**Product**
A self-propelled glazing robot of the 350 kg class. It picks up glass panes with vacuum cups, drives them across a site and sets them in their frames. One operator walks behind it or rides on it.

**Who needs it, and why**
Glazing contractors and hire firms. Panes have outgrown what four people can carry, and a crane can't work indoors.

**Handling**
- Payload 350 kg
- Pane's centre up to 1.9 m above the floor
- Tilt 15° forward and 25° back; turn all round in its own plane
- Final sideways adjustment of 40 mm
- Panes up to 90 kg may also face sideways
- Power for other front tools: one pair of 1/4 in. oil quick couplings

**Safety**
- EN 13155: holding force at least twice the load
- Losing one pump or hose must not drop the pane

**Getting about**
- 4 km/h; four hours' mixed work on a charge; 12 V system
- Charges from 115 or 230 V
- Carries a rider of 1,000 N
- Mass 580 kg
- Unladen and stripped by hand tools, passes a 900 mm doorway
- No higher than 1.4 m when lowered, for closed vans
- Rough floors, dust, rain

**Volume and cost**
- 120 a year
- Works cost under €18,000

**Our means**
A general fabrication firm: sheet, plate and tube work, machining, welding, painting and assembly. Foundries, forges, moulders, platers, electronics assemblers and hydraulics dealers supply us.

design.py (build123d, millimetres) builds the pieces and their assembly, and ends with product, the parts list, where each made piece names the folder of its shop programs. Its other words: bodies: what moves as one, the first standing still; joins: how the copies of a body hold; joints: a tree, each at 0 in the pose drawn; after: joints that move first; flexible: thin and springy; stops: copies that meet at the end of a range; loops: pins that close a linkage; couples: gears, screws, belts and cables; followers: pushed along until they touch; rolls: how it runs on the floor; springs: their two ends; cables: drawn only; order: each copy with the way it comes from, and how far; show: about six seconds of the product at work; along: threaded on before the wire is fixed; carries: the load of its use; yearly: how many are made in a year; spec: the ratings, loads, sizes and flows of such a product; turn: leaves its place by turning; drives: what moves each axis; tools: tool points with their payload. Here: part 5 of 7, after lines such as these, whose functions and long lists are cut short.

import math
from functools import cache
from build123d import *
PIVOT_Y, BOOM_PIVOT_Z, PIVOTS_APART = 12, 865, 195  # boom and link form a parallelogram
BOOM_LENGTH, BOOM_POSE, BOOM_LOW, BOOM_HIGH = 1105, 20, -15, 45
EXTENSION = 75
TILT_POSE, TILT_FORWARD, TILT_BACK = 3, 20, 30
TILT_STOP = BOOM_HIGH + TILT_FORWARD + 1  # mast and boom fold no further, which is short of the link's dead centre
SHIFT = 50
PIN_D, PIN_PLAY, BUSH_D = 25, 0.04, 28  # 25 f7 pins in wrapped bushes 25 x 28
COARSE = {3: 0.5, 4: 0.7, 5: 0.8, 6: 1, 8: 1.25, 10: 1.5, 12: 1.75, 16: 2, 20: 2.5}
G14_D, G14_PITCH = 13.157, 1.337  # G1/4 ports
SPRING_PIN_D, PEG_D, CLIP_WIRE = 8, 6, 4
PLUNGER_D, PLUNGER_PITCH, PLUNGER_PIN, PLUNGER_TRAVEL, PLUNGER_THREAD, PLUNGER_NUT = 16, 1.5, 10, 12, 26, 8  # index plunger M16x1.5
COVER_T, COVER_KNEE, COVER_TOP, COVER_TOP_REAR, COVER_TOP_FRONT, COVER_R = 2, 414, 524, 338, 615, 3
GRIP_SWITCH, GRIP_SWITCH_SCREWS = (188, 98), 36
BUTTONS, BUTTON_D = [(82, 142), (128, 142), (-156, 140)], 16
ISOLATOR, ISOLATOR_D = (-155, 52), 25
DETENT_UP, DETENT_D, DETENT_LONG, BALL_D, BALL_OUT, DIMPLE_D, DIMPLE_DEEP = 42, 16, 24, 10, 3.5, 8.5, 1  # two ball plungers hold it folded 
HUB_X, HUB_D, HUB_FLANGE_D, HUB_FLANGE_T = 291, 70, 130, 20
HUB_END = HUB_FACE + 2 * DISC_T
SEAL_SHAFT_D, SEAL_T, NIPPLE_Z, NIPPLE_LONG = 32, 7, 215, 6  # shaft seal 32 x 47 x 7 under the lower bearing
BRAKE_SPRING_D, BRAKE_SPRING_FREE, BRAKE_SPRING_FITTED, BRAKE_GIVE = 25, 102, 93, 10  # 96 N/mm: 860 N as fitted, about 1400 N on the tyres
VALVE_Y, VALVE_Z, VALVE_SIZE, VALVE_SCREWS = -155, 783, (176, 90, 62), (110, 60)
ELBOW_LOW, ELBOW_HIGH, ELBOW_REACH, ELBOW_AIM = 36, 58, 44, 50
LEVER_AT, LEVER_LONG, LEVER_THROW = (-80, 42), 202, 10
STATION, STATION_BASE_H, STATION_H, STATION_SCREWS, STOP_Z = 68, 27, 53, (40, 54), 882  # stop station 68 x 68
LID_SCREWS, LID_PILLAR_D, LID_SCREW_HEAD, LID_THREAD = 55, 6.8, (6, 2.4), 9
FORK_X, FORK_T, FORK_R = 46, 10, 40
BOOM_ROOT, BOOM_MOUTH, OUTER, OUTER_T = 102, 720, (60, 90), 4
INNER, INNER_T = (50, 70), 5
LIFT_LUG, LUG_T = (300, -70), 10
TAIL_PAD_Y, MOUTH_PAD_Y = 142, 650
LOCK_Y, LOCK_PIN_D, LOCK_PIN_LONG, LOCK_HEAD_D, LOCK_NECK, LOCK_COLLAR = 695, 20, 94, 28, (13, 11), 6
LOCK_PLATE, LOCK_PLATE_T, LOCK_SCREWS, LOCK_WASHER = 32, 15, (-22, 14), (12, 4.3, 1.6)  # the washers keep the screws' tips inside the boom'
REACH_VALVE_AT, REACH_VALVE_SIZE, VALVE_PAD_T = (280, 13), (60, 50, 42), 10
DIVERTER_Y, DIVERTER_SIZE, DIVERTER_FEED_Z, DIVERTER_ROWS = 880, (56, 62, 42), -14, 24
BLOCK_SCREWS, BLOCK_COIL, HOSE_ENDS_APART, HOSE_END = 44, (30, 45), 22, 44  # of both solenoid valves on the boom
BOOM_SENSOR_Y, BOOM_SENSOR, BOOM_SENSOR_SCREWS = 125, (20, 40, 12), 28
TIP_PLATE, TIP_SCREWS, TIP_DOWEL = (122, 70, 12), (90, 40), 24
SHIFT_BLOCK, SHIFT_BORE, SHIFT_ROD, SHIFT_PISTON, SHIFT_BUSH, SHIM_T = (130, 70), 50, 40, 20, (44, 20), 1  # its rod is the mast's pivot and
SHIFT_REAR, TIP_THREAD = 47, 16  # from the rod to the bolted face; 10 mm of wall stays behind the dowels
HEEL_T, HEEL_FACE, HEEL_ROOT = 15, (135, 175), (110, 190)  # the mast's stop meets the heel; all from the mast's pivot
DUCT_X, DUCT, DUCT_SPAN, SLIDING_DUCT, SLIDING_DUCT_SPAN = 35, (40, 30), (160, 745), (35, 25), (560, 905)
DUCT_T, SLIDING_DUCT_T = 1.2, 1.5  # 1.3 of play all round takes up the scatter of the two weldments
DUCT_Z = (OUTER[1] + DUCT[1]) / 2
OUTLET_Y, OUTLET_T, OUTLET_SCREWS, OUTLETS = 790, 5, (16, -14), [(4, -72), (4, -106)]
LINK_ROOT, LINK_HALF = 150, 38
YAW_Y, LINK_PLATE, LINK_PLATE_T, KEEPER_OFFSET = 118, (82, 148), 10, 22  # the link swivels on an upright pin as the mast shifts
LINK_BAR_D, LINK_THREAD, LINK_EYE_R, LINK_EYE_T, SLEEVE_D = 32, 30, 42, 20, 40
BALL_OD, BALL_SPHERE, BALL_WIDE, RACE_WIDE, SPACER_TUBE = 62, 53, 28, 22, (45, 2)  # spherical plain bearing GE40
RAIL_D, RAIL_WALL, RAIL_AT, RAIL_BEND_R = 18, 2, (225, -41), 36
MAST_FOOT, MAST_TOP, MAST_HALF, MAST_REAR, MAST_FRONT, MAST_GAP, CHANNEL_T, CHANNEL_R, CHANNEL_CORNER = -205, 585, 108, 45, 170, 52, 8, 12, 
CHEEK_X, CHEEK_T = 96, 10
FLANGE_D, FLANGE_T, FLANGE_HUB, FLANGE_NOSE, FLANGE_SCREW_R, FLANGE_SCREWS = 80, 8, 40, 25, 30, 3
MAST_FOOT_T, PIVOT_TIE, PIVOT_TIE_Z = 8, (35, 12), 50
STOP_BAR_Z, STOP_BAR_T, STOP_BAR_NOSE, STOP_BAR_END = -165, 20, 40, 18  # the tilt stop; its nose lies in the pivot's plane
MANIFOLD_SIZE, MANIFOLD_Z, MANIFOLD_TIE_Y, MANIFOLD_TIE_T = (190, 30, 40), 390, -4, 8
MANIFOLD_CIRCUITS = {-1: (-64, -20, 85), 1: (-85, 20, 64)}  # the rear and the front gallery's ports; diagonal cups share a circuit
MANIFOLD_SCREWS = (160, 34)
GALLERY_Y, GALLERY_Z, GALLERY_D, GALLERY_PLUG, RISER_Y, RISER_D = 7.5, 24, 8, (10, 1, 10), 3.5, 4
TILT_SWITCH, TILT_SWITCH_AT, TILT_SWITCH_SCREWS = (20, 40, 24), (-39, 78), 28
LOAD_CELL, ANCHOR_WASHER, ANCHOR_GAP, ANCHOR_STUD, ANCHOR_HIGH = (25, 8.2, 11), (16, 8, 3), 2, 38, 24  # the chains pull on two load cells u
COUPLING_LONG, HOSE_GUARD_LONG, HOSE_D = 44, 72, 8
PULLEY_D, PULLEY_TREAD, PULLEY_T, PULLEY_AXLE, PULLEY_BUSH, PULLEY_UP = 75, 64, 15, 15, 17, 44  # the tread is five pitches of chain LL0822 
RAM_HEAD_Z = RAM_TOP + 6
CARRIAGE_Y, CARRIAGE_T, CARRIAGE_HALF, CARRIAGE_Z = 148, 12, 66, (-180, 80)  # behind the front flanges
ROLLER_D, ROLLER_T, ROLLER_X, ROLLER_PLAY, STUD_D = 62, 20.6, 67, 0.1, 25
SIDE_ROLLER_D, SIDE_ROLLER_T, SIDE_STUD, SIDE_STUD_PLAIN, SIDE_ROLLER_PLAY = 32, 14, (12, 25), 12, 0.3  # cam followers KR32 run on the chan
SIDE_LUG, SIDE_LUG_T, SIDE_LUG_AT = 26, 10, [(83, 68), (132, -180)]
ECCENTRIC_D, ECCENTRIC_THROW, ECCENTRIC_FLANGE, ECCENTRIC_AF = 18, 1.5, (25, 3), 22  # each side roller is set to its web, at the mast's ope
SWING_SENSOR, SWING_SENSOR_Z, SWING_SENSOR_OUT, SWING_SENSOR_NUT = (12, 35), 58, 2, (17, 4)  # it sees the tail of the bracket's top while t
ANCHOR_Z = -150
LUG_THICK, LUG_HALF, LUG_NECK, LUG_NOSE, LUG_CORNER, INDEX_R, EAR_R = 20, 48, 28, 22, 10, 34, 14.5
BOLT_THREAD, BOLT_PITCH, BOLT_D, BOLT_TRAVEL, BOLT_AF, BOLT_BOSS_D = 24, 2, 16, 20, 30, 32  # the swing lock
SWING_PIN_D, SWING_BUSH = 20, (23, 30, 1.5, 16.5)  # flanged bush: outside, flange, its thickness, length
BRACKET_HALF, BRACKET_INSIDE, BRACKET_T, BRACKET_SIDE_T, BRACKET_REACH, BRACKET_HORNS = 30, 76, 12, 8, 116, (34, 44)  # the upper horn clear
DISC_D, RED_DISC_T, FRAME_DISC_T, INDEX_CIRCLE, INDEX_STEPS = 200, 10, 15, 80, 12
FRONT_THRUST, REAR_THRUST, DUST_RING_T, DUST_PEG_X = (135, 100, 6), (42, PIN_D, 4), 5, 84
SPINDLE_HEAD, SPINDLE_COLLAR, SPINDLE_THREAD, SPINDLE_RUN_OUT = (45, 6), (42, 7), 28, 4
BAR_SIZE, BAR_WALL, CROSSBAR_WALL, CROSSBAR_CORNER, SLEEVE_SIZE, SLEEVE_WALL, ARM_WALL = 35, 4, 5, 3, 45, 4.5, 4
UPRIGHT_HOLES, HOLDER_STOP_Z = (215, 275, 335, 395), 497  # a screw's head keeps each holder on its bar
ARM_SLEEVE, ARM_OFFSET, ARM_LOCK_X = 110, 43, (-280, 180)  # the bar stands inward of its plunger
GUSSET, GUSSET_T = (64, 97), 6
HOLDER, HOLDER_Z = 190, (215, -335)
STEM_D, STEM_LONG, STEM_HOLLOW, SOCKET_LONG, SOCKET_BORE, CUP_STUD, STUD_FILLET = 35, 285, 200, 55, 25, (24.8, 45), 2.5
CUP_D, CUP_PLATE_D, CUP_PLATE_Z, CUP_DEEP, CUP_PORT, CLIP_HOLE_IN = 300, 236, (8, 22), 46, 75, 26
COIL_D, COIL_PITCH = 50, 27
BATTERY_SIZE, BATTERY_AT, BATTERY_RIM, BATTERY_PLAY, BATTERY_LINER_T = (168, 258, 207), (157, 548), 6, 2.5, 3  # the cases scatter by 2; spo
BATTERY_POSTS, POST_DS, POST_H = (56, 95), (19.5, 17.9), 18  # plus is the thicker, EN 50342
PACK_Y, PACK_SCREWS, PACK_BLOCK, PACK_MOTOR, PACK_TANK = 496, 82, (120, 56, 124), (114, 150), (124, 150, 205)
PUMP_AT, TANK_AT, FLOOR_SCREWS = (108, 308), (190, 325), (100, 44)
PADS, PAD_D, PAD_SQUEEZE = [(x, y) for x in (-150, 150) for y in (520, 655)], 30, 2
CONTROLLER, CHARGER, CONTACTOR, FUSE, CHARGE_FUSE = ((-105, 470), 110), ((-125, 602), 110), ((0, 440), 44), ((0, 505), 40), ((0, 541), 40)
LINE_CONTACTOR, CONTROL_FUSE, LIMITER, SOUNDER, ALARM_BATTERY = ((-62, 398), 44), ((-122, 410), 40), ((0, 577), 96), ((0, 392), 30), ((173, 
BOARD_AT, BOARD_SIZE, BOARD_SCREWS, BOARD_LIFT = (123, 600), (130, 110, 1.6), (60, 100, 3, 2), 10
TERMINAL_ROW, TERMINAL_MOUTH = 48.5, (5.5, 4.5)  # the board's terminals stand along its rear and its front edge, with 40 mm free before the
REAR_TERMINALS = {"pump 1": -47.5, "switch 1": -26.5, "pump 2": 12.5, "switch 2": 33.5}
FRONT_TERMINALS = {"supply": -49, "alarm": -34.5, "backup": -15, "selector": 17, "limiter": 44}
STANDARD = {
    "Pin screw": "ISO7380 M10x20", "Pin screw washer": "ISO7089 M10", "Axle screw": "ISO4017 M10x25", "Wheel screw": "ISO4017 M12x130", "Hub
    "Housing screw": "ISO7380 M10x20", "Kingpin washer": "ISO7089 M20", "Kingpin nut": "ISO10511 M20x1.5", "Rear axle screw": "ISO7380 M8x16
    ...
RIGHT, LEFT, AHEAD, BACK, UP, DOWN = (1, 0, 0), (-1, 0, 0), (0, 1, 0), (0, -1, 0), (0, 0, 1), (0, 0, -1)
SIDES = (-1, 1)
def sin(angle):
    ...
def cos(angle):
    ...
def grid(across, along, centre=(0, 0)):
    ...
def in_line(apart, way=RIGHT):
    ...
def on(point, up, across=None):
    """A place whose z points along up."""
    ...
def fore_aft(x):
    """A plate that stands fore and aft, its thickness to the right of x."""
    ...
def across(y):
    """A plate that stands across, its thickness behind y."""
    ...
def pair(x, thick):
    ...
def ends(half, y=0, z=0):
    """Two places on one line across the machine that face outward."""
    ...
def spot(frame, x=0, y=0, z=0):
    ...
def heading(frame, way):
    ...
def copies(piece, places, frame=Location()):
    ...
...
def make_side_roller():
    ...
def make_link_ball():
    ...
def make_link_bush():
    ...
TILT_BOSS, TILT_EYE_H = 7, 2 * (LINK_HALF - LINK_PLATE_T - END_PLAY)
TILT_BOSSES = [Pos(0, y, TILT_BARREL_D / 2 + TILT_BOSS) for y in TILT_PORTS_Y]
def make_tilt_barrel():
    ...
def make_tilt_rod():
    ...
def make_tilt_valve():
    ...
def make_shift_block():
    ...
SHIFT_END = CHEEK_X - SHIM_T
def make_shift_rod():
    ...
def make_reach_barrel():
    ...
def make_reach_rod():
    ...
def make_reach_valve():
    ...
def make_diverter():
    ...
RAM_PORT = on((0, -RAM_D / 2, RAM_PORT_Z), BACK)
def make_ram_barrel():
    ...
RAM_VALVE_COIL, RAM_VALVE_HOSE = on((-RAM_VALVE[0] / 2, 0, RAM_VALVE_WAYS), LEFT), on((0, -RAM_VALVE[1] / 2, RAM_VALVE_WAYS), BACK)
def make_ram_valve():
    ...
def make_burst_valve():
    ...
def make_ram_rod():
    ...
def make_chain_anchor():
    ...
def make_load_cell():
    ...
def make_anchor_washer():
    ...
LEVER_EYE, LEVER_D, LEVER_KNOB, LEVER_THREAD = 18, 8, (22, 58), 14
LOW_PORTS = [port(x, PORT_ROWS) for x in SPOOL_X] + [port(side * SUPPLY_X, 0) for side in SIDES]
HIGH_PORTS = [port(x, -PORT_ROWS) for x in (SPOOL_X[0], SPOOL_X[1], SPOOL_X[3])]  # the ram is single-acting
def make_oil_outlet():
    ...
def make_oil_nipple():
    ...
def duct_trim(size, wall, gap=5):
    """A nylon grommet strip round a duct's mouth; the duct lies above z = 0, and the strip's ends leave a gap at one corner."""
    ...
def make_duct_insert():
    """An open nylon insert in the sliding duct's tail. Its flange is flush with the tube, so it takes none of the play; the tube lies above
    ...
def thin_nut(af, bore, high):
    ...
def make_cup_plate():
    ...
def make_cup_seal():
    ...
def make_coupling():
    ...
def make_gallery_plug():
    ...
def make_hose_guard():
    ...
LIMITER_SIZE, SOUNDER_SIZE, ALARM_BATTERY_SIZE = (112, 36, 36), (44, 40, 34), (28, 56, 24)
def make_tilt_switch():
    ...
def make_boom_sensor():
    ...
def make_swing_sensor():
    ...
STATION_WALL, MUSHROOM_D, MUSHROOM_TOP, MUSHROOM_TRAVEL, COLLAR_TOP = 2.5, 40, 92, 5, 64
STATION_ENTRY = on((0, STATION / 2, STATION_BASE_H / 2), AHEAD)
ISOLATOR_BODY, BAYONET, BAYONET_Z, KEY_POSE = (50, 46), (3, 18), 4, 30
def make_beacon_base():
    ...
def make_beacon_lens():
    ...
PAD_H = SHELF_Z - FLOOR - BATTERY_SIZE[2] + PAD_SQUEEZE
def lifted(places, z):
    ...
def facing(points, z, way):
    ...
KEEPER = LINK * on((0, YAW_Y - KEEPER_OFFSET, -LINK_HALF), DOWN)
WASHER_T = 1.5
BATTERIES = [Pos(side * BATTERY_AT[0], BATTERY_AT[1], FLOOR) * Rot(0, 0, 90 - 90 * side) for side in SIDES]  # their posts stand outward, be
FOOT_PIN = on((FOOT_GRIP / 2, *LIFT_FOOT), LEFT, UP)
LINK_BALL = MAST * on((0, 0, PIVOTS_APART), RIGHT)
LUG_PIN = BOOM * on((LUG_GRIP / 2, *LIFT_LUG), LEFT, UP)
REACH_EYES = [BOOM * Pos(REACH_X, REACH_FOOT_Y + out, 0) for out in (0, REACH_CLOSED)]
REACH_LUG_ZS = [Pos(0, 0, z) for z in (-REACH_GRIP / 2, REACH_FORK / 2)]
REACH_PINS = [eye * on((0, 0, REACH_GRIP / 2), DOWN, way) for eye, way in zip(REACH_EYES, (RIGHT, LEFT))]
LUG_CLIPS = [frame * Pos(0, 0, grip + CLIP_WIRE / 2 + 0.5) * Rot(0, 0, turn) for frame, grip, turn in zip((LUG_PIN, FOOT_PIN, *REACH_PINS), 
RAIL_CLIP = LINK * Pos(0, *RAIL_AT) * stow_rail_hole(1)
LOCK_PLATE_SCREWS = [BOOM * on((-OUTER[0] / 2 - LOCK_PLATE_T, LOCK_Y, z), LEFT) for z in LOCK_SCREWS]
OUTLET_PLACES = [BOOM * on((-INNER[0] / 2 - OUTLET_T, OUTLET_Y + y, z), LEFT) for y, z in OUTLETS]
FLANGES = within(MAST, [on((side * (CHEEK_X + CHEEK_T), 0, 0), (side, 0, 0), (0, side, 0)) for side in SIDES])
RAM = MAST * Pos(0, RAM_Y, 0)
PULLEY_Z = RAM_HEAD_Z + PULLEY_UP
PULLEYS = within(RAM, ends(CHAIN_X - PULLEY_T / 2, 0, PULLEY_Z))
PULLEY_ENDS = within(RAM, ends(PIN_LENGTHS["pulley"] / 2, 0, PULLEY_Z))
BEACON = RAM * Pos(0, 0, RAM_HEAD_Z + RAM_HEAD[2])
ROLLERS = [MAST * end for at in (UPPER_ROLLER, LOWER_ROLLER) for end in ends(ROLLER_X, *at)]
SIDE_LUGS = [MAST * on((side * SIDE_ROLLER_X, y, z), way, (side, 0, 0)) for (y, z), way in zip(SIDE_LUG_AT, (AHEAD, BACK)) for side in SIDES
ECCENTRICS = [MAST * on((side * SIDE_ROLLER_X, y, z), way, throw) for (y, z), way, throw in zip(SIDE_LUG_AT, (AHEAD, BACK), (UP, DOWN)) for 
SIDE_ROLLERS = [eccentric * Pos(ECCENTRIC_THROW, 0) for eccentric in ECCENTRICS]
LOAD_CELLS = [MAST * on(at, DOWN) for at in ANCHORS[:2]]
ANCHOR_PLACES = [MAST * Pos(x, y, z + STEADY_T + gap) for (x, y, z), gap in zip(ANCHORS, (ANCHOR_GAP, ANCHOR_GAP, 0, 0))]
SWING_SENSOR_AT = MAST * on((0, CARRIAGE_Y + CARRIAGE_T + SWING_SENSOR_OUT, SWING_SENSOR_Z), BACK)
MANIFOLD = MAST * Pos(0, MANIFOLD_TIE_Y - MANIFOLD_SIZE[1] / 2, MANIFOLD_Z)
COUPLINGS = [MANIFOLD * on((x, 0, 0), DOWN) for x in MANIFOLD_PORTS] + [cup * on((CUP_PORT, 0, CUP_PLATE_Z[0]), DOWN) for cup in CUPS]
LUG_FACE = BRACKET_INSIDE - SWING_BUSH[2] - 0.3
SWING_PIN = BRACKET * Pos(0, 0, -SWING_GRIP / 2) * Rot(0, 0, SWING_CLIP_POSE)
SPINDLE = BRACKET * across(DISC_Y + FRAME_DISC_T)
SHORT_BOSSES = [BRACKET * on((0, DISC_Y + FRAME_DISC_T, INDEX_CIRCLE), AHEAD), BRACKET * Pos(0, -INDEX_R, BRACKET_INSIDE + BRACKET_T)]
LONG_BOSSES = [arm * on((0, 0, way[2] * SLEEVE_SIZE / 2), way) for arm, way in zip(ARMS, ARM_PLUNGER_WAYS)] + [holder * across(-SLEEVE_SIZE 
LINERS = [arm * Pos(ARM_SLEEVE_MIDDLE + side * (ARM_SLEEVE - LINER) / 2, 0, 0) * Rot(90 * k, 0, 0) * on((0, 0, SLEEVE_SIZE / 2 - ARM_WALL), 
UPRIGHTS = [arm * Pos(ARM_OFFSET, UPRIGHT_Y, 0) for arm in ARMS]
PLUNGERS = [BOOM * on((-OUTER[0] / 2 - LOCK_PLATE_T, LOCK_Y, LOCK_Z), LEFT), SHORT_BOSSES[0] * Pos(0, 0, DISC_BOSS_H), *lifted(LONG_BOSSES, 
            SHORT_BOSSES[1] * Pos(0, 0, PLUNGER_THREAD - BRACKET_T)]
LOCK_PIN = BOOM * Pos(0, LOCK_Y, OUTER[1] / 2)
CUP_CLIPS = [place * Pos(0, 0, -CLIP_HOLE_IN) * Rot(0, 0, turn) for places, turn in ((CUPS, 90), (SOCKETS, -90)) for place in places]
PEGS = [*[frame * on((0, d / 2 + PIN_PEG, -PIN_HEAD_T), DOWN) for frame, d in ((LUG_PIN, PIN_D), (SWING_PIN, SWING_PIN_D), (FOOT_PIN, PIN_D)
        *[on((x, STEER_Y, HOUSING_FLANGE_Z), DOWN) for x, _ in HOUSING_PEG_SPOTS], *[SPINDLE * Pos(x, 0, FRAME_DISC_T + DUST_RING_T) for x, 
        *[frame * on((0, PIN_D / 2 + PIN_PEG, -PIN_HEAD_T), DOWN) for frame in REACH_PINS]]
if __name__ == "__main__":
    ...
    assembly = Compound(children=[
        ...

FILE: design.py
        FOOT_PIN * make_foot_pin(),  # Foot pin-1
        LUG_PIN * make_lug_pin(),  # Lug pin-1
        *copies(r_clip(90, PIN_D), LUG_CLIPS),  # Lug clip
        *copies(spring_pin(16, PEG_D), PEGS),  # Peg
        *copies(make_column_pin(), [on((0, PIVOT_Y, z), RIGHT) for z in PIVOT_ZS]),  # Column pin
        BOOM * make_outer_boom(),  # Outer boom-1
        BOOM * across(BOOM_ROOT) * make_boom_root(),  # Boom root-1
        *copies(make_boom_fork(), pair(FORK_X, FORK_T), BOOM),  # Boom fork
        *copies(make_lift_lug(), pair(OUTER[0] / 2, LUG_T), BOOM),  # Lift lug
        BOOM * on((DUCT_X, DUCT_SPAN[1], DUCT_Z), BACK) * make_duct(),  # Duct-1
        BOOM * on((DUCT_X, DUCT_SPAN[0], DUCT_Z), AHEAD) * duct_trim(DUCT, DUCT_T, DUCT[0] / 2),  # Duct trim-1
        *copies(make_mouth_pad(), [on((0, MOUTH_PAD_Y, side * (OUTER[1] / 2 - OUTER_T)), (0, 0, -side)) for side in SIDES], BOOM),  # Mouth pad
        *copies(standard("Mouth pad washer"), MOUTH_PAD_SCREWS, BOOM),  # Mouth pad washer
        *copies(standard("Mouth pad screw"), lifted(MOUTH_PAD_SCREWS, WASHERS["ISO7089 M5"][2]), BOOM),  # Mouth pad screw
        *copies(make_reach_lug(), REACH_LUG_ZS, REACH_EYES[0]),  # Reach lug
        REACH_EYES[0] * make_reach_barrel(),  # Reach barrel-1
        *copies(make_reach_pin(), REACH_PINS),  # Reach pin
        BOOM * REACH_VALVE * make_valve_pad(),  # Valve pad-1
        BOOM * REACH_VALVE * make_reach_valve(),  # Reach valve-1
        BOOM * on((OUTER[0] / 2, BOOM_SENSOR_Y, 0), RIGHT) * make_boom_sensor(),  # Boom sensor-1
        *copies(standard("Boom sensor screw"), lifted(BOOM_SENSOR_SPOTS, BOOM_SENSOR[2]), BOOM),  # Boom sensor screw
        BOOM * Pos(0, LOCK_Y, 0) * fore_aft(-OUTER[0] / 2 - LOCK_PLATE_T) * make_lock_plate(),  # Lock plate-1
        *copies(ring(*LOCK_WASHER, 0), LOCK_PLATE_SCREWS),  # Lock plate washer
        *copies(standard("Lock plate screw"), lifted(LOCK_PLATE_SCREWS, LOCK_WASHER[2])),  # Lock plate screw
        LOCK_PIN * make_lock_pin(),  # Lock pin-1
        BOOM * make_inner_boom(),  # Inner boom-1
        BOOM * across(TIP_Y) * make_tip_plate(),  # Tip plate-1
        BOOM * Pos(0, BOOM_LENGTH, 0) * fore_aft(-HEEL_T / 2) * make_boom_heel(),  # Boom heel-1
        *copies(make_side_pad(), SIDE_PADS, BOOM),  # Side pad
        *copies(make_rod_lug(), REACH_LUG_ZS, REACH_EYES[1]),  # Rod lug
        REACH_EYES[1] * make_reach_rod(),  # Reach rod-1
        BOOM * DIVERTER * make_diverter(),  # Diverter-1
        *copies(standard("Block screw"), [frame * Pos(*at, size[2]) for frame, size in ((REACH_VALVE, REACH_VALVE_SIZE), (DIVERTER, DIVERTER_SIZE)) for at in in_line(BLOCK_SCREWS)], BOOM),  # Block screw
        BOOM * DIVERTER * make_duct_foot(),  # Duct foot-1
        BOOM * on((DUCT_X, SLIDING_DUCT_SPAN[1], DUCT_Z), BACK) * make_sliding_duct(),  # Sliding duct-1
        BOOM * on((DUCT_X, SLIDING_DUCT_SPAN[0], DUCT_Z), AHEAD) * make_duct_insert(),  # Duct insert-1
        BOOM * on((DUCT_X, SLIDING_DUCT_SPAN[1], DUCT_Z), BACK) * duct_trim(SLIDING_DUCT, SLIDING_DUCT_T),  # Sliding duct trim-1
        *copies(make_tail_pad(), [on((0, TAIL_PAD_Y, side * INNER[1] / 2), (0, 0, side)) for side in SIDES], BOOM),  # Tail pad
        *copies(standard("Tail pad screw"), TAIL_PAD_SCREWS, BOOM),  # Tail pad screw
        BOOM * Pos(0, OUTLET_Y, 0) * fore_aft(-INNER[0] / 2 - OUTLET_T) * make_outlet_plate(),  # Outlet plate-1
        *copies(standard("Outlet screw"), [on((-INNER[0] / 2 - OUTLET_T, OUTLET_Y, z), LEFT) for z in OUTLET_SCREWS], BOOM),  # Outlet screw
        OUTLET_PLACES[0] * make_oil_outlet(),  # Oil outlet-1
        OUTLET_PLACES[1] * make_oil_nipple(),  # Oil nipple-1
        *copies(thin_nut(19, 14, 6), lifted(OUTLET_PLACES, -OUTLET_T - 6)),  # Outlet nut
        BOOM * Pos(0, BOOM_LENGTH, 0) * make_shift_block(),  # Shift cylinder-1
        MAST * fore_aft(0) * make_shift_rod(),  # Shift rod-1
        *copies(wrapped_bush(SHIFT_ROD, *SHIFT_BUSH), ends((SHIFT + SHIFT_PISTON) / 2, BOOM_LENGTH), BOOM),  # Shift bush
        *copies(spring_pin(TIP_DOWEL), [across(TIP_Y - TIP_PLATE[2]) * Pos(*at) for at in in_line(TIP_SCREWS[0])], BOOM),  # Tip dowel
        *copies(standard("Tip screw"), [across(TIP_Y - TIP_PLATE[2]) * Pos(*at) for at in grid(*TIP_SCREWS)], BOOM),  # Tip screw
        # upper link
        *copies(make_link_fork(), pair(FORK_X, FORK_T), LINK),  # Link fork
        *copies(make_link_plate(), [Pos(0, YAW_Y, z) for z in (-LINK_HALF, LINK_HALF - LINK_PLATE_T)], LINK),  # Link plate
        LINK * Pos(0, LINK_ROOT, LINK_HALF) * make_link_deck(),  # Link deck-1
        LINK * Pos(0, *RAIL_AT) * make_stow_rail(),  # Stow rail-1
        LINK * Pos(0, *RAIL_AT) * make_left_stow_rail(),  # Left stow rail-1
        RAIL_CLIP * r_clip(78, RAIL_D),  # Rail clip-1
        LINK * Pos(0, YAW_Y, -LINK_HALF) * make_yaw_pin(),  # Yaw pin-1
        LINK * make_tilt_barrel(),  # Tilt barrel-1
        LINK * make_tilt_valve(),  # Tilt valve-1
        LINK * Pos(0, LINK_BAR_Y, 0) * make_tilt_rod(),  # Tilt rod-1
        KEEPER * Pos(0, 0, WASHER_T) * standard("Link screw"),  # Link screw-1
        LINK * across(LINK_BAR_Y) * make_link_bar(),  # Link bar-1
        LINK * Pos(0, LINK_LENGTH, 0) * fore_aft(-LINK_EYE_T / 2) * make_link_eye(),  # Link eye-1
        LINK_BALL * make_link_bush(),  # Link bush-1
        LINK_BALL * make_link_ball(),  # Link ball-1
        *copies(make_link_spacer(), ends(BALL_WIDE / 2, 0, PIVOTS_APART), MAST),  # Link spacer
        # mast
        *copies(make_channel(), [Pos(0, *MAST_MIDDLE) * Rot(0, 0, 90 - 90 * side) for side in SIDES], MAST),  # Channel
        *copies(make_cheek(), pair(CHEEK_X, CHEEK_T), MAST),  # Cheek
        MAST * Pos(0, MAST_MIDDLE[0], MAST_FOOT - MAST_FOOT_T) * make_mast_foot(),  # Mast foot-1
        MAST * Pos(0, MAST_REAR, PIVOT_TIE_Z) * make_pivot_tie(),  # Pivot tie-1
        MAST * Pos(0, 0, STOP_BAR_Z) * make_tilt_stop(),  # Tilt stop-1
        MAST * Pos(0, 0, MANIFOLD_Z) * across(MANIFOLD_TIE_Y + MANIFOLD_TIE_T) * make_manifold_tie(),  # Manifold tie-1
        MAST * Pos(0, 0, MANIFOLD_Z + MANIFOLD_SIZE[2]) * make_ram_steady(),  # Ram steady-1
        *copies(make_pivot_flange(), FLANGES),  # Pivot flange
        *copies(standard("Flange screw"), [flange * place for flange in lifted(FLANGES, FLANGE_T) for place in PolarLocations(FLANGE_SCREW_R, FLANGE_SCREWS, 90)]),  # Flange screw
        *copies(standard("Rod screw"), lifted(FLANGES, FLANGE_T)),  # Rod screw
        *copies(ring(35, FLANGE_NOSE + 0.1, SHIM_T, 0), ends(SHIFT_END), MAST),  # Rod shim
        MAST * on((0.5 - CHEEK_X, 0, PIVOTS_APART), RIGHT) * make_cross_sleeve(),  # Cross sleeve-1
        MAST * on((0, 0, PIVOTS_APART), RIGHT) * make_mast_pin(),  # Mast pin-1
        *copies(standard("Mast stop screw"), ends(MAST_HALF, *MAST_STOP), MAST),  # Mast stop screw
        MAST * Pos(*TILT_SWITCH_AT, MAST_FOOT) * make_tilt_switch(),  # Tilt switch-1
        *copies(standard("Tilt switch screw"), facing(TILT_SWITCH_SPOTS, MAST_FOOT - MAST_FOOT_T, DOWN), MAST),  # Tilt switch screw
        MANIFOLD * make_manifold(),  # Manifold-1
        *copies(make_gallery_plug(), [end for way in MANIFOLD_CIRCUITS for end in ends(MANIFOLD_SIZE[0] / 2, way * GALLERY_Y, GALLERY_Z)], MANIFOLD),  # Gallery plug
        *copies(standard("Manifold screw"), [on((x, -MANIFOLD_SIZE[1] / 2, MANIFOLD_SCREWS[1]), BACK) for x, _ in in_line(MANIFOLD_SCREWS[0])], MANIFOLD),  # Manifold screw
        *copies(make_coupling(), COUPLINGS),  # Coupling
        *copies(make_hose_guard(), COUPLINGS),  # Hose guard
        RAM * make_ram_barrel(),  # Ram barrel-1
        RAM * make_ram_rod(),  # Ram rod-1
        RAM * RAM_PORT * make_ram_valve(),  # Ram valve-1
        RAM * RAM_PORT * RAM_VALVE_HOSE * make_burst_valve(),  # Burst valve-1
        RAM * on((0, 0, MAST_FOOT - MAST_FOOT_T), DOWN) * standard("Ram screw"),  # Ram screw-1
        RAM * Pos(0, 0, RAM_HEAD_Z) * make_ram_head(),  # Ram head-1
        RAM * on((0, 0, PULLEY_Z), RIGHT) * make_pulley_axle(),  # Pulley axle-1
        *copies(make_pulley(), PULLEYS),  # Pulley
        *copies(wrapped_bush(PULLEY_AXLE, PULLEY_BUSH, PULLEY_T), PULLEYS),  # Pulley bush
        *copies(ring(20, 6.4, WASHER_T, 0), PULLEY_ENDS),  # Pulley washer

        *copies(standard("Pulley screw"), lifted(PULLEY_ENDS, WASHER_T)),  # Pulley screw
        BEACON * make_beacon_base(),  # Beacon-1
        BEACON * make_beacon_lens(),  # Beacon lens-1
        *copies(make_chain_anchor(), ANCHOR_PLACES),  # Chain anchor
        *copies(make_anchor_washer(), lifted(ANCHOR_PLACES[:2], -(ANCHOR_GAP + ANCHOR_WASHER[2]) / 2)),  # Anchor washer
        *copies(make_load_cell(), LOAD_CELLS),  # Load cell
        *copies(standard("Anchor nut"), lifted(LOAD_CELLS, LOAD_CELL[2]) + [MAST * on(at, DOWN) for at in ANCHORS[2:]]),  # Anchor nut
        # carriage and swing bracket
        MAST * Pos(0, 0, CARRIAGE_Z[0]) * across(CARRIAGE_Y + CARRIAGE_T) * make_carriage_plate(),  # Carriage plate-1
        *copies(make_carriage_side(), pair(CARRIAGE_HALF - CARRIAGE_T, CARRIAGE_T), MAST),  # Carriage side
        MAST * Pos(0, 0, ANCHOR_Z) * make_anchor_plate(),  # Anchor plate-1
        *copies(make_roller_stud(), lifted(ROLLERS, ROLLER_T)),  # Roller stud
        *copies(ring(ROLLER_D, STUD_D, ROLLER_T), ROLLERS),  # Roller
        *copies(ring(30, 8.4, WASHER_T, 0), lifted(ROLLERS, ROLLER_T)),  # Roller washer
        *copies(standard("Roller screw"), lifted(ROLLERS, ROLLER_T + WASHER_T)),  # Roller screw
        *copies(make_side_lug(), SIDE_LUGS),  # Side lug
        *copies(make_eccentric(), lifted(ECCENTRICS, -SIDE_LUG_T)),  # Eccentric
        *copies(make_side_stud(), SIDE_ROLLERS),  # Side stud
        *copies(make_side_roller(), SIDE_ROLLERS),  # Side roller
        *copies(thin_nut(HEX_AF[12], SIDE_STUD[0], 10), lifted(SIDE_ROLLERS, -SIDE_LUG_T - ECCENTRIC_FLANGE[1] - 10)),  # Side nut
        SWING_SENSOR_AT * make_swing_sensor(),  # Swing sensor-1
        SWING_SENSOR_AT * Pos(0, 0, SWING_SENSOR_OUT + CARRIAGE_T) * thin_nut(SWING_SENSOR_NUT[0], SWING_SENSOR[0], SWING_SENSOR_NUT[1]),  # Swing sensor nut-1
        BRACKET * Pos(0, 0, LUG_FACE - LUG_THICK) * make_upper_lug(),  # Upper lug-1
        BRACKET * Pos(0, 0, -LUG_FACE) * make_lower_lug(),  # Lower lug-1
        BRACKET * Pos(0, 0, BRACKET_INSIDE) * make_bracket_top(),  # Bracket top-1
        BRACKET * Pos(0, 0, -BRACKET_INSIDE - BRACKET_T) * make_bracket_bottom(),  # Bracket bottom-1
        *copies(make_bracket_side(), pair(BRACKET_HALF - BRACKET_SIDE_T, BRACKET_SIDE_T), BRACKET),  # Bracket side
        BRACKET * across(BRACKET_REACH + RED_DISC_T) * make_index_disc(),  # Index disc-1
        BRACKET * across(BRACKET_REACH + RED_DISC_T) * wrapped_bush(PIN_D, BUSH_D, RED_DISC_T),  # Spindle bush-1
        SWING_PIN * make_swing_pin(),  # Swing pin-1
        SWING_PIN * Pos(0, 0, SWING_GRIP + CLIP_WIRE / 2 + 0.5) * r_clip(78, SWING_PIN_D),  # Swing clip-1
        # cup frame
        SPINDLE * Pos(0, 0, FRAME_DISC_T) * make_thrust_disc(),  # Thrust disc-1
        SPINDLE * Pos(0, 0, FRAME_DISC_T) * ring(*FRONT_THRUST, 0.3),  # Front thrust bearing-1
        SPINDLE * Pos(0, 0, COLLAR_Z - REAR_THRUST[2]) * ring(*REAR_THRUST, 0.3),  # Rear thrust bearing-1
        SPINDLE * make_frame_disc(),  # Frame disc-1
        SPINDLE * Pos(0, 0, SPINDLE_SEAT) * make_spindle(),  # Spindle-1
        SPINDLE * Pos(0, 0, COLLAR_Z) * make_spindle_washer(),  # Spindle washer-1
        SPINDLE * Pos(0, 0, COLLAR_Z + SPINDLE_COLLAR[1]) * standard("Spindle nut"),  # Spindle nut-1
        HEAD * make_crossbar(),  # Crossbar-1
        SHORT_BOSSES[0] * make_disc_boss(),  # Disc boss-1
        SHORT_BOSSES[1] * make_swing_boss(),  # Swing boss-1
        *copies(make_sleeve_boss(), LONG_BOSSES),  # Sleeve boss
        *copies(make_arm_sleeve(), [arm * on((0, 0, 0), RIGHT, BACK) for arm in ARMS]),  # Arm sleeve
        *copies(make_arm_liner(), LINERS),  # Arm liner
        *copies(make_upright(), UPRIGHTS),  # Upright
        *copies(standard("Holder stop"), [upright * place for upright in UPRIGHTS for place in HOLDER_STOPS]),  # Holder stop
        *copies(make_arm_gusset(), [arm * Pos(ARM_OFFSET - BAR_SIZE / 2, 0, 0) * across(SLEEVE_SIZE / 2 + GUSSET_T) for arm in ARMS]),  # Arm gusset
        *copies(make_holder_sleeve(), HOLDERS),  # Holder sleeve
        *copies(make_cup_socket(), SOCKETS),  # Cup socket
        *copies(make_cup_stem(), SOCKETS),  # Cup stem
        *copies(make_cup_plate(), CUPS),  # Cup plate
        *copies(make_cup_seal(), CUPS),  # Cup seal
        *copies(r_clip(100, STEM_D), CUP_CLIPS),  # Cup clip
        *copies(make_plunger_body(), PLUNGERS[:-1]),  # Plunger
        *copies(make_plunger_pin(), PLUNGERS[:-1]),  # Plunger pin
        *copies(thin_nut(HEX_AF[16], PLUNGER_D, PLUNGER_NUT - 1), lifted(LONG_BOSSES, SLEEVE_BOSS_H)),  # Plunger nut
        PLUNGERS[-1] * make_swing_lock(),  # Swing lock-1
        PLUNGERS[-1] * make_swing_lock_pin(),  # Swing lock pin-1
    ])


# ================================================================ the product
RED, ZINC, BLACK = "#8e1428 paint", "zinc steel", "black plastic"
S355, S235, PIN_STEEL, ACETAL = "structural steel S355", "mild steel S235", "alloy steel 42CrMo4", "acetal (POM)"


def made(material, finish, names):
    return {name: {"folder": name.lower().replace(" ", "_"), "material": material, "finish": finish} for name in names.split(", ")}


def unit(sold_as, **parts):
    """The parts of a bought unit, each with material, finish, grams and threads."""
    return {name.replace("_", " "): {"bought": sold_as, "material": material, "finish": finish, "grams": grams, **({"threads": threads} if threads else {})}
            for name, (material, finish, grams, *threads) in parts.items()}


def thread(d, start, end, frame=Location(), male=False, pitch=None):
    """Along the frame's z."""
    return {"male": male, "d": d, "pitch": pitch or COARSE[d], "from": spot(frame, z=start), "to": spot(frame, z=end)}


def stud(d, start, end, frame=Location(), pitch=None):
    return thread(d, start, end, frame, True, pitch)


def tapped(d, deep, spots, frame=Location()):
    return [thread(d, 0, deep, frame * Pos(*at)) for at in spots]


def named(text):
    """Copies by name: "Deck, Rail 1-2, Pin screw 3" is Deck-1, Rail-1, Rail-2 and Pin screw-3."""
    found = []
    for entry in text.split(", "):
        name, _, numbers = entry.rpartition(" ") if entry[-1].isdigit() else (entry, "", "1")
        first, _, last = numbers.partition("-")
        found += [f"{name}-{k}" for k in range(int(first), int(last or first) + 1)]
    return found


def joined(how, partners):
    return [[a, b, how] for first, second in partners.items() for a in named(first) for b in named(second)]


def paired(how, first, second):
    return [[a, b, how] for a, b in zip(named(first), named(second))]


def put(names, way=None, travel=60, frame=Location()):
    step = {"put": [names] if names[0] == "@" else named(names)}
    return {**step, "from": heading(frame, way), "travel": travel} if way else step


def thread_in(names, *moves, frame=Location()):
    """A way in by several moves, each a direction and a length, from the piece's place outward."""
    return {**put(names), "path": [heading(frame, way) * length for way, length in moves]}


def sides(name, travel=60, frame=Location(), first=1):
    """A left and a right copy, each from its own side."""
    return [put(f"{name} {first + k}", way, travel, frame) for k, way in enumerate((LEFT, RIGHT))]


def pin_ends(first):
    return [step for name in ("Pin washer", "Pin screw washer", "Pin screw") for step in sides(name, first=first)]


def group(name, *steps):
    return {"group": name, "steps": list(steps)}


def hinge(name, on_body, moves, frame, axis=RIGHT, span=None, **more):
    return {"name": name, "type": "hinge", "on": on_body, "moves": moves, "at": frame.position, "axis": heading(frame, axis), **({"range": span} if span else {}), **more}


def slide(name, on_body, moves, frame, axis, span, **more):
    return {**hinge(name, on_body, moves, frame, axis, span, **more), "type": "slide"}


def route(*legs):
    """Points of a cable: each leg is a body, a frame and points in that frame."""
    return [(body, spot(frame, *point)) for body, frame, *points in legs for point in points]


def cable(d, finish, *parts):
    stops = [stop for part in parts for stop in part]
    points = [point for _, point in stops]
    chords = [(b - a).normalized() for a, b in zip(points, points[1:])]
    ways = [(a + b).normalized() for a, b in zip([chords[0], *chords], [*chords, chords[-1]])]
    return {"d": d, "finish": finish, "through": [[body, point, way] for (body, point), way in zip(stops, ways)]}


def fixed(*points):
    return route(("chassis", Location(), *points))


def tail(body, frame, reach, way=UP, lead=25):
    """Where a hose leaves its fitting."""
    return [(body, frame.position + heading(frame, way) * far) for far in (reach, reach + lead)]


def coil(first, last, *middle):
    """A coiled hose about a curve; its turns go with the first body, then with the last."""
    curve = Edge.make_spline([Vector(point) for point in middle])
    count = 4 * round(curve.length / COIL_PITCH)
    turns = []
    for k in range(count + 1):
        at = Location(Plane(curve @ (k / count), x_dir=(curve % (k / count)).cross(Vector(RIGHT)), z_dir=curve % (k / count)))
        turns.append((first if 2 * k < count else last, spot(at * Rot(0, 0, 90 * k), COIL_D / 2)))
    return turns


OIL, WIRE, RED_WIRE, RED_HOSE, BLACK_HOSE = "black rubber", "black plastic", "red plastic", "#c8404f plastic", "black plastic"
WIRE_BEND = 20
BOOM_TEE, TIP_TEE, MAST_TEE = (57, DUCT_SPAN[0] - 45, 52), (68, 948, 38), (44, 58, -112)  # where the limiter's cable branches
ELBOWS = [tail("chassis", VALVE * frame * Pos(0, 0, high), ELBOW_REACH, AHEAD) for frames, high in ((LOW_PORTS, ELBOW_LOW), (HIGH_PORTS, ELBOW_HIGH)) for frame in frames]
COUPLING_TAILS = [tail(body, frame, COUPLING_LONG + HOSE_GUARD_LONG) for body, frame in zip(["mast"] * 6 + [f"holder {k}" for k in range(1, 5)], COUPLINGS)]


def through_duct(across_duct, up_duct):
    x, z = DUCT_X + 10.1 * across_duct, DUCT_Z + 4.8 * up_duct
    return route(("boom", BOOM, (x + 46, DUCT_SPAN[0] - 95, z + 4), (x + 12, DUCT_SPAN[0] - 45, z + 2), (x, DUCT_SPAN[0], z), (x, DUCT_SPAN[0] + 30, z), (x, SLIDING_DUCT_SPAN[0] - 160, z)), ("inner boom", BOOM, (x, SLIDING_DUCT_SPAN[1] - 100, z), (x, SLIDING_DUCT_SPAN[1], z)))


def up_the_column(x, y):
    """From the cover's slot up the column's right side."""
    return fixed((x - 30, 212, 400 + y), (x - 30, 120, 455 + y), (x, 52 + y, 600), (x + 4, 20 + y, 780), (x + 22, 10 + y, 890))


def up_to_the_handlebar(x):
    return fixed((x - 8, 190, 420), (x, 90, 470), (x + 28, 58, 600), (x + 50, 42, 690), (x + 56, 20, 750), (x + 74, -10, 830), (x + 76, -35, 920), (x + 70, -52, 1050))


def bow(start, end, bulge):
    """Half a turn of hose between two points, bulging forward."""
    start, end = Vector(start), Vector(end)
    return [tuple((start + end) / 2 + (start - end) / 2 * cos(a) + Vector(0, bulge * sin(a), 0)) for a in range(0, 180, 30)]


def board(terminal):
    """Straight out of a terminal's mouth and up; the front row's wires turn back over the board."""
    side, x = (-1, REAR_TERMINALS[terminal]) if terminal in REAR_TERMINALS else (1, FRONT_TERMINALS[terminal])
    mouth = SHELF * Pos(BOARD_AT[0] + x, BOARD_AT[1] + side * (TERMINAL_ROW + TERMINAL_MOUTH[0]), BOARD_LIFT + BOARD_SIZE[2] + TERMINAL_MOUTH[1])
    return route(("chassis", mouth, (0, 0, 0), *[(0, side * (8 + WIRE_BEND * sin(a)), WIRE_BEND * (1 - cos(a))) for a in range(0, 181 if side > 0 else 46, 45)]))


def behind_dash(at, deep):
    return tail("chassis", DASH * Pos(*at), deep, DOWN, 20)[::-1]


def limiter(k):
    """A wire at the load limiter's plug."""
    return tail("chassis", SHELF * Pos(LIMITER[0][0] + 12 * (k - 3), LIMITER[0][1]), LIMITER_SIZE[2], UP, 22)


PLUS, MINUS = [[spot(battery, BATTERY_POSTS[0], side * BATTERY_POSTS[1], BATTERY_SIZE[2] + POST_H) for battery in BATTERIES] for side in SIDES]  # left, right
ISOLATOR_POSTS = [behind_dash((ISOLATOR[0] + x, ISOLATOR[1]), COVER_T + ISOLATOR_BODY[1] + 18) for x in (-14, 14)]
LOCKS = ["boom lock", "rotation lock", "left arm lock", "right arm lock", *[f"holder lock {k}" for k in range(1, 5)], "swing lock"]
LOCKED = ["boom", "frame", "left arm", "right arm", *[f"holder {k}" for k in range(1, 5)], "bracket"]
LOCK_TRAVELS = [PLUNGER_TRAVEL] * 8 + [BOLT_TRAVEL]
SIDE_NAMES = ("left", "right")
HOLDER_SPAN = (SLEEVE_SIZE / 2 + GUSSET[1] + HOLDER / 2, HOLDER_STOP_Z - HEAD_D["ISO4762"][8] / 2 - HOLDER / 2)
ARM_STOP = DISC_D / 2 + ARM_OFFSET + SLEEVE_SIZE / 2
GLAND_HOLE = thread(20, 0, -STATION_WALL, STATION_ENTRY, pitch=1.5)
LID_HOLES = tapped(3, -LID_THREAD, LID_SCREW_SPOTS, Pos(0, 0, STATION_BASE_H))
LOCK_PIN_OUT = LOCK_PIN_LONG - (OUTER[1] - INNER[1]) / 2 + 2
HOOK_LIFT = 14  # so far a weight's hook guides it off its bar
KNOB_FOOT = Pos(0, 0, LEVER_LONG - LEVER_KNOB[1])
AT_REST, EXTENDED = [{"lift": 0, "extend": out, "mast.turn": 0} for out in (0, EXTENSION)]  # the link grows with the boom
ON_TILT_STOP = BOOM_POSE - TILT_POSE - TILT_STOP

product = {
    "name": "Glazing robot, 350 kg",
    "yearly": 120,
    "pieces": {
        **made(S355, RED, "Floor, Left side, Right side, Left wall, Right wall, Rail, Deck, Spine, Front tie, Axle seat, Battery frame, Column, Column boss, Column cap, Lifting eye, Hanger, Hang bar, Rest bar, "
                          "Brake guide, Valve shelf, Valve gusset, Steering stop, Steering housing, Housing flange, Steering hub, Stem, Handlebar, Platform tread, Platform stop, "
                          "Outer boom, Boom root, Boom fork, Lift lug, Reach lug, Valve pad, Duct, Inner boom, Rod lug, Boom heel, Tip plate, Duct foot, Sliding duct, Outlet plate, Link fork, Link plate, Link deck, Stow rail, Left stow rail, Link bar, Link eye, Link spacer, "
                          "Channel, Cheek, Mast foot, Pivot tie, Tilt stop, Manifold tie, Ram steady, Ram head, Carriage plate, Carriage side, Anchor plate, Roller stud, Side lug, Upper lug, Lower lug, "
                          "Bracket top, Bracket bottom, Bracket side, Index disc, Swing boss"),
        **made(S235, RED, "Nose, Dash, Cover, Cover side, Hood, Guard, Stay, Switch plate, Brake lever, Brake bar, Brake shoe, Platform rim"),
        **made(S235, ZINC, "Shelf, Lock plate, Brake plunger, Brake eye"),
        **made(S355, ZINC, "Hub, Steering socket, Steering shaft, Axle spacer, Brake link, Brake spacer, Platform pivot, Shelf post, Pivot flange, Pulley, "
                           "Frame disc, Disc boss, Spindle, Crossbar, Sleeve boss, Arm sleeve, Upright, Arm gusset, Holder sleeve, Cup socket"),
        **made(PIN_STEEL, ZINC, "Kingpin, Rear axle, Foot pin, Lug pin, Column pin, Mast pin, Pulley axle, Swing pin, Lock pin, Cup stem, Cross sleeve, Yaw pin, Reach pin, Eccentric, Spindle washer"),
        **made(ACETAL, BLACK, "Tail pad"),
        **made(ACETAL, "white plastic", "Thrust disc"),
        **made("phosphor bronze", "bronze", "Mouth pad, Side pad"),
        **made("cast iron", RED, "Weight"),
        **made("aluminium 6061-T6", "aluminium", "Manifold, Twin drum"),
        **made("rubber NBR", "black rubber", "Friction washer"),
        **made("FR4", "green", "Relay board"),
        **made("rubber NR", "#2e3236 rubber", "Grip strip, Rear grip strip"),
        **{name: {"bought": size, "finish": ZINC} for name, size in STANDARD.items()},
        "Shelf pad": {"bought": f"FOOT {PAD_D}x{PAD_H}"},
        **unit("large or penny washer M10, 40 x 1.5, zinc steel", Pin_washer=("mild steel", ZINC, 14)),
        **unit("large or penny washer ISO7093 M16, 50 x 3, zinc steel", Hub_washer=("mild steel", ZINC, 41)),
        **unit("large or penny washer M8, 30 x 1.5, zinc steel", Rear_axle_washer=("mild steel", ZINC, 8)),
        **unit("large or penny washer M8, 30 x 1.5, hardened, zinc steel", Roller_washer=("mild steel", ZINC, 8)),
        **unit("shim ring DIN 988 25 x 35, picked to close the gap", Rod_shim=("steel", "bright steel", 3.7)),
        **unit("large or penny washer M6, 20 x 1.5, zinc steel", Pulley_washer=("mild steel", ZINC, 3.3)),
        **unit("thick washer DIN 7349 M4, 12 x 1.6, zinc steel", Lock_plate_washer=("mild steel", ZINC, 1.2)),
        **unit("sponge rubber washer 16 x 8 x 3", Anchor_washer=("foam, EPDM", "black rubber", 0.1)),
        **unit("self-adhesive sponge rubber tape 6 x 3", Battery_liner=("foam, EPDM", "black rubber", 2.5)),
        **unit("wrapped composite bush 25 x 28 x 25", Column_bush=("steel with bronze and PTFE lining", "tin-plated steel", 23)),
        **unit("wrapped composite bush 15 x 17 x 15", Pulley_bush=("steel with bronze and PTFE lining", "tin-plated steel", 5.7)),
        **unit("spherical plain bearing GE40, 40 x 62 x 28, PTFE lined", Link_bush=("bearing steel 100Cr6", "ground steel", 160), Link_ball=("bearing steel 100Cr6", "chrome", 160)),
        **unit("flanged composite bush 20 x 23 x 16.5, flange 30", Flanged_bush=("steel with bronze and PTFE lining", "tin-plated steel", 16)),
        **unit("wrapped composite bush 25 x 28 x 10", Spindle_bush=("steel with bronze and PTFE lining", "tin-plated steel", 9)),
        **unit("needle thrust bearing AXK100135 with two washers AS, 100 x 135 x 6", Front_thrust_bearing=("bearing steel 100Cr6", "ground steel", 205)),
        **unit("needle thrust bearing AXK2542 with two washers AS, 25 x 42 x 4", Rear_thrust_bearing=("bearing steel 100Cr6", "ground steel", 21)),
        **unit("bearing pad 32 x 32, steel strip with bronze and PTFE lining, bonded", Arm_liner=("steel with bronze and PTFE lining", "grey plastic", 6)),
        **unit("cam follower KR32, needle bearing 32 x 14, stud M12x1.5 with nut", Side_roller=("bearing steel 100Cr6", "ground steel", 52),
               Side_stud=("bearing steel 100Cr6", "ground steel", 58, stud(SIDE_STUD[0], -SIDE_STUD_PLAIN, -SIDE_STUD[1], pitch=1.5)), Side_nut=("steel", ZINC, 14, thread(SIDE_STUD[0], 0, 10, pitch=1.5))),
        **unit("rotary shaft seal DIN 3760 AS 32 x 47 x 7", Kingpin_seal=("rubber NBR", "black rubber", 10)),
        **unit("funnel grease nipple DIN 3405 M6", Grease_nipple=("steel", ZINC, 2, stud(6, 0, -NIPPLE_LONG))),
        **unit(f"die spring ISO 10243, heavy load, {BRAKE_SPRING_D} x {BRAKE_SPRING_FREE}, 96 N/mm, free length {BRAKE_SPRING_FREE}", Brake_spring=("spring steel", "#b02a20 paint", 150)),
        **unit("ball plunger M16 x 24 with thread lock, heavy spring, 115 to 195 N", Detent=("steel", "blackened steel", 28, stud(DETENT_D, -1, -DETENT_LONG)), Detent_ball=("bearing steel 100Cr6", "chrome", 4)),
        **unit("slotted spring pin ISO 8752 8 x 32, heavy duty, 42.76 kN", Steering_pin=("spring steel", "oiled spring steel", 7.6)),
        **unit("slotted spring pin ISO 8752 8 x 60, heavy duty, 42.76 kN", Brake_stop=("spring steel", "oiled spring steel", 14)),
        **unit("slotted spring pin ISO 8752 8 x 24, heavy duty, 42.76 kN", Tip_dowel=("spring steel", "oiled spring steel", 5.7)),
        **unit("slotted spring pin ISO 8752 6 x 35, heavy duty, 26.04 kN", Brake_pin=("spring steel", "oiled spring steel", 4.6)),
        **unit("taper screw plug DIN 906 M10x1 with thread sealant", Gallery_plug=("brass", "nickel", 4, stud(GALLERY_PLUG[0], 0, 2 - GALLERY_PLUG[2], pitch=GALLERY_PLUG[1]))),
        **unit("serrated lock washer DIN 6798 A M5", Earth_washer=("spring steel", ZINC, 0.3)),
        **unit("earth ring lug DIN 46234 M5, 2.5 mm2", Earth_lug=("copper", "tin-plated steel", 1.2)),
        **unit("clip-on grommet strip for 1.2 mm sheet, 110 long", Duct_trim=("pa6", BLACK, 1.5)),
        **unit("clip-on grommet strip for 1.5 mm sheet, 105 long", Sliding_duct_trim=("pa6", BLACK, 1.2)),
        **unit("open push-in insert for tube 35 x 25 x 1.5, flush flange", Duct_insert=("pa6", BLACK, 1.1)),
        **unit("clip-on grommet strip for 2 mm sheet, 110 long", Slot_trim=("pa6", BLACK, 1.2)),
        **unit("slotted spring pin ISO 8752 6 x 16, heavy duty, 26.04 kN", Peg=("spring steel", "oiled spring steel", 2.1)),
        **{name: {"bought": f"R-clip, wire {CLIP_WIRE}, for a {shaft} mm shaft, zinc-plated", "material": "spring steel", "finish": ZINC, "grams": grams, "flexible": True}
           for name, shaft, grams in (("Rail clip", RAIL_D, 18), ("Swing clip", SWING_PIN_D, 18), ("Lug clip", PIN_D, 20), ("Cup clip", STEM_D, 22))},
        **unit("parallel key DIN6885 A 12 x 8 x 45, steel C45", Key=("steel C45", "bright steel", 32)),
        **unit("taper roller bearing 32005, 25 x 47 x 15", Bearing_cup=("bearing steel 100Cr6", "ground steel", 36), Bearing_cone=("bearing steel 100Cr6", "ground steel", 74)),
        **unit("sealed double-row track roller 305705, 25 x 62 x 20.6", Roller=("bearing steel 100Cr6", "ground steel", 320)),
        **unit("index plunger M16x1.5, pin 10, travel 12, with rest position and lock nut", Plunger=("zinc steel", ZINC, 38, stud(PLUNGER_D, -1, -PLUNGER_THREAD, pitch=PLUNGER_PITCH)),
               Plunger_pin=("steel pin with a pa6 knob", "black", 40), Plunger_nut=("steel", ZINC, 16, thread(PLUNGER_D, 0, PLUNGER_NUT - 1, pitch=PLUNGER_PITCH))),
        **unit("sprung locking bolt M24x2 with threaded spindle, hardened bolt 16, travel 20", Swing_lock=("zinc steel", ZINC, 88, stud(BOLT_THREAD, -1, -PLUNGER_THREAD, pitch=BOLT_PITCH)), Swing_lock_pin=("steel", ZINC, 120)),
        **unit("brass board pillar, 10 long, tapped M3 through", Standoff=("brass", "brass", 1.7, thread(3, 0, BOARD_LIFT / 2), thread(3, BOARD_LIFT, BOARD_LIFT / 2))),
        **unit("foam-filled wheel 4.00-8, 400 x 100, block tread, 4 holes on 100, 340 kg", Rim=("steel", "#d5d8da paint", 2200), Tyre=("rubber", "#3a3b3a rubber", 6200)),
        **unit("foam-filled wheel 3.00-4, 260 x 85, ball bearings, bore 20, 300 kg", Rear_rim=("steel", "#d5d8da paint", 1100), Rear_tyre=("rubber", "#3a3b3a rubber", 2300)),
        **unit("transaxle with gearbox 50:1, differential, motor 12 V 800 W and spring brake, half shafts 40, axle load 1500 kg", Transaxle=("aluminium, steel, copper", "dark grey paint", 21000),
               Half_shaft=("steel", "steel", 2100, thread(16, HUB_END - HUB_X - 0.5, HUB_END - HUB_X - 32))),
        **unit("hydraulic cylinder 50/30 x 320 with load-holding valve, eyes for 25 mm pins, 180 bar", Lift_barrel=("steel", RED, 5800), Lift_rod=("steel, hard chromed", "chrome", 3000)),
        **unit("hydraulic cylinder 63/32 x 250 with vented double load-holding valve and pressure transducer, bushed rear eye, M20 rod, 180 bar", Tilt_valve=("aluminium", "aluminium", 1100, *[stud(G14_D, 0, -TILT_BOSS - 1, boss, G14_PITCH) for boss in TILT_BOSSES]),
               Tilt_barrel=("steel", RED, 4300, *[thread(G14_D, 0, -TILT_BOSS - 2, boss, pitch=G14_PITCH) for boss in TILT_BOSSES]),
               Tilt_rod=("steel, hard chromed", "chrome", 2500, stud(20, 0, LINK_THREAD, on((0, 0, 0), AHEAD)))),
        **unit("hydraulic block cylinder 50/40 x 50, through rod in guide bushes for 30 kN of side load each, 180 bar", Shift_bush=("steel with bronze and PTFE lining", "tin-plated steel", 40),
               Shift_cylinder=("steel", RED, 3750, *tapped(10, TIP_THREAD, grid(*TIP_SCREWS), on((0, -SHIFT_REAR, 0), AHEAD))),
               Shift_rod=("steel, hard chromed", "chrome", 1870, *[thread(10, side * (SHIFT_END - 10), side * (SHIFT_END - 32)) for side in SIDES])),
        **unit("hydraulic cylinder 55/30 x 75 with vented double load-holding valve and two end switches, eyes for 25 mm pins, 180 bar", Reach_barrel=("steel", RED, 2900), Reach_rod=("steel, hard chromed", "chrome", 1600)),
        **unit("hydraulic solenoid valve 4/2 with hose ends, P open to T at rest, 12 V 20 W, G1/4, 250 bar on all ports", Reach_valve=("steel, copper", "#26282a paint", 1200)),
        **unit("hydraulic diverter valve 6/2 with hose ends, solenoid 12 V 20 W, G1/4", Diverter=("steel, copper", "#26282a paint", 1500)),
        **unit("cylinder port block G1/4 with seat valve, solenoid 12 V 18 W and lowering flow regulator",
               Ram_valve=("steel, copper", ZINC, 520, stud(G14_D, 0, -10, pitch=G14_PITCH), thread(G14_D, 0, -12, RAM_VALVE_HOSE, pitch=G14_PITCH))),

        **unit("hydraulic cylinder 40/25 x 250, single-acting, 180 bar", Ram_barrel=("steel", RED, 4800, thread(12, MAST_FOOT, MAST_FOOT + 21), thread(G14_D, 0, -12, RAM_PORT, pitch=G14_PITCH)),
               Ram_rod=("steel, hard chromed", "chrome", 1400, stud(16, RAM_HEAD_Z, RAM_HEAD_Z + 16))),
        **unit("hose burst valve G1/4 with hose end", Burst_valve=("steel", ZINC, 70, stud(G14_D, 0, -10, pitch=G14_PITCH))),
        **unit("anchor bolt M8 for leaf chain LL0822", Chain_anchor=("steel", "blackened steel", 39, stud(8, 0, -ANCHOR_STUD))),
        **unit("ring load cell 5 kN for an M8 bolt, 25 x 11, 2 mV/V, bears 15 kN", Load_cell=("stainless steel", "stainless steel", 35)),
        **unit("monoblock valve, 4 spools, spring-centred levers, a switch for each way of each spool, relief 180 bar, one port relief 60 bar, ports G1/4", Valve=("cast iron", "#26282a paint", 7500, *tapped(8, 20, grid(*VALVE_SCREWS)),
               *[thread(G14_D, 0, -12, frame, pitch=G14_PITCH) for frame in LOW_PORTS + HIGH_PORTS]),
               Valve_lever=("steel", ZINC, 70, stud(LEVER_D, 0, LEVER_THREAD, KNOB_FOOT)), Lever_knob=("pa6", BLACK, 18, thread(LEVER_D, 0, LEVER_THREAD + 2, KNOB_FOOT))),
        **unit("swept hose end G1/4, short", Low_elbow=("steel", ZINC, 70, stud(G14_D, 0, -10, pitch=G14_PITCH))),
        **unit("swept hose end G1/4, long", High_elbow=("steel", ZINC, 80, stud(G14_D, 0, -10, pitch=G14_PITCH))),
        **unit("pair of bulkhead oil quick couplings 1/4, self-closing", Oil_outlet=("steel", ZINC, 140, stud(14, 0, -OUTLET_T - 12, pitch=1.5)),
               Oil_nipple=("steel", ZINC, 70, stud(14, 0, -OUTLET_T - 12, pitch=1.5)), Outlet_nut=("steel", ZINC, 7, thread(14, 0, 6, pitch=1.5))),
        **unit("hydraulic power pack 12 V 1.6 kW, gear pump 4 l/min, 4 l tank", Power_pack=("steel, aluminium, oil", "dark grey paint", 14000, *tapped(10, 18, in_line(PACK_SCREWS)))),
        **unit("vacuum cup 300 mm with aluminium plate and 25 mm stud, G1/4", Cup_seal=("rubber", "#7f8884 rubber", 580),
               Cup_plate=("aluminium", "aluminium", 1700, thread(G14_D, CUP_PLATE_Z[0], CUP_PLATE_Z[0] + 11, Pos(CUP_PORT, 0), pitch=G14_PITCH))),
        **unit("vacuum quick coupling G1/4 with bend guard, 8 mm hose", Coupling=("brass", "nickel", 60, stud(G14_D, 0, -8, pitch=G14_PITCH)), Hose_guard=("rubber", "black rubber", 13)),
        **unit("diaphragm vacuum pump 12 V 60 W, 35 l/min, with check valve", Vacuum_pump=("aluminium, steel", "dark grey paint", 2300, *tapped(6, 12, in_line(FLOOR_SCREWS[0], AHEAD)))),
        **unit("vacuum reservoir 1 l with filter and water trap", Vacuum_tank=("aluminium", "aluminium", 560, *tapped(6, 12, in_line(FLOOR_SCREWS[1], AHEAD)))),
        **unit("vacuum release valve 3/2, latching solenoid 12 V 4 W, G1/4; it stays as it is without current", Release_valve=("aluminium, copper", BLACK, 182)),
        **unit("digital vacuum switch 12 V, two NPN outputs, snaps into a panel", Vacuum_switch=("pbt", "white plastic", 40), Vacuum_display=("glass", "#46525c plastic", 1)),
        **unit("gel battery 12 V 73 Ah", Battery=("lead, pp", "grey plastic", 23000)),
        **unit("traction controller 12 V, 100 A and 250 A peak, with brake output, creep input and set ramps", Controller=("aluminium", "aluminium", 600, *tapped(4, 11, in_line(CONTROLLER[1])))),
        **unit("battery charger 115/230 V to 12 V 25 A with mains fuse, mains lead and drive inhibit", Charger=("aluminium", "aluminium", 1500, *tapped(4, 11, in_line(CHARGER[1])))),
        **unit("earthed mains plug 250 V 13 A", Mains_plug=("pvc", "#12a070 plastic", 55)),
        **unit("contactor 12 V 200 A, coil 12 V 1 A", Contactor=("steel, copper", BLACK, 400, *tapped(4, 11, in_line(CONTACTOR[1])))),
        **unit("line contactor 12 V 250 A, coil 12 V 1 A", Line_contactor=("steel, copper", BLACK, 420, *tapped(4, 11, in_line(LINE_CONTACTOR[1])))),
        **unit("rated capacity limiter 12 V for mobile hydraulics, six sensor inputs, 24 switch inputs, eight outputs 3 A", Load_limiter=("pa6, aluminium", BLACK, 260, *tapped(4, 11, in_line(LIMITER[1])))),
        **unit("electronic sounder 6 to 15 V 2 W, 105 dB", Sounder=("abs", BLACK, 55, *tapped(4, 11, in_line(SOUNDER[1])))),
        **unit("lithium block battery 9 V in a screwed box", Alarm_battery=("abs", BLACK, 58, *tapped(4, 11, in_line(ALARM_BATTERY[1])))),
        **unit("fuse 10 A in its holder", Control_fuse=("pa6, copper", BLACK, 30, *tapped(4, 11, in_line(CONTROL_FUSE[1])))),
        **unit("fuse 250 A in its holder", Main_fuse=("pa6, copper", BLACK, 90, *tapped(4, 11, in_line(FUSE[1])))),
        **unit("fuse 40 A in its holder", Charge_fuse=("pa6, copper", BLACK, 35, *tapped(4, 11, in_line(CHARGE_FUSE[1])))),
        **unit("flat inclination sensor 12 V, 4-20 mA", Boom_sensor=("aluminium", BLACK, 25)),
        **unit("inductive proximity switch M12x1 x 35, 4 mm flush, 10 to 30 V, with lock nut", Swing_sensor=("nickel brass", "nickel", 22, stud(SWING_SENSOR[0], 0, SWING_SENSOR[1], pitch=1)),
               Swing_sensor_nut=("nickel brass", "nickel", 4.5, thread(SWING_SENSOR[0], 0, SWING_SENSOR_NUT[1], pitch=1))),
        **unit("inclination sensor with two switch points, 12 V, 4-20 mA", Tilt_switch=("aluminium", BLACK, 45, *tapped(4, 11, in_line(TILT_SWITCH_SCREWS, AHEAD)))),
        **unit("battery isolator 250 A with key", Isolator=("pa6, copper", BLACK, 190, stud(ISOLATOR_D, 0, 16, pitch=1.5)), Isolator_nut=("pa6", BLACK, 3, thread(ISOLATOR_D, 0, 6, pitch=1.5)), Isolator_key=("pa6", "red plastic", 13)),
        **unit("grip and release cam switch, 3 poles, spring return to the middle, 12 V 10 A, plate 48 x 48", Grip_switch_plate=("abs", "white plastic", 10), Grip_switch_knob=("pa6", BLACK, 8),
               Grip_switch=("pa6", BLACK, 75, *tapped(4, 12, grid(GRIP_SWITCH_SCREWS, GRIP_SWITCH_SCREWS)))),
        **unit("sealed push button 12 V 3 A for a 16 mm hole", Push_button=("stainless steel 304", "black", 16, stud(BUTTON_D, 0, -15, pitch=1)), Button_nut=("nickel brass", "nickel", 2.4, thread(BUTTON_D, 0, 3, pitch=1))),
        **unit("red latching mushroom stop button in a yellow box 68 x 68, 2 NC", Stop_base=("abs", "light grey plastic", 50, GLAND_HOLE, *LID_HOLES), Stop_lid=("abs", "yellow plastic", 45), Stop_button=("pa6", "red plastic", 22)),
        **unit("mushroom push button station 68 x 68, 40 mm head, 1 NO", Horn_base=("abs", "light grey plastic", 50, GLAND_HOLE, *LID_HOLES), Horn_lid=("abs", "dark grey plastic", 45), Horn_button=("pa6", BLACK, 22)),
        **unit("nylon cord gland M20x1.5 for 6 to 8 mm", Gland=("pa6", BLACK, 15, stud(20, 0, -8, pitch=1.5))),
        **unit("LED beacon 12 V 6 W, stud M8", Beacon=("abs", BLACK, 170, stud(8, 0, -12)), Beacon_lens=("pc", "#f08a1c plastic", 26)),
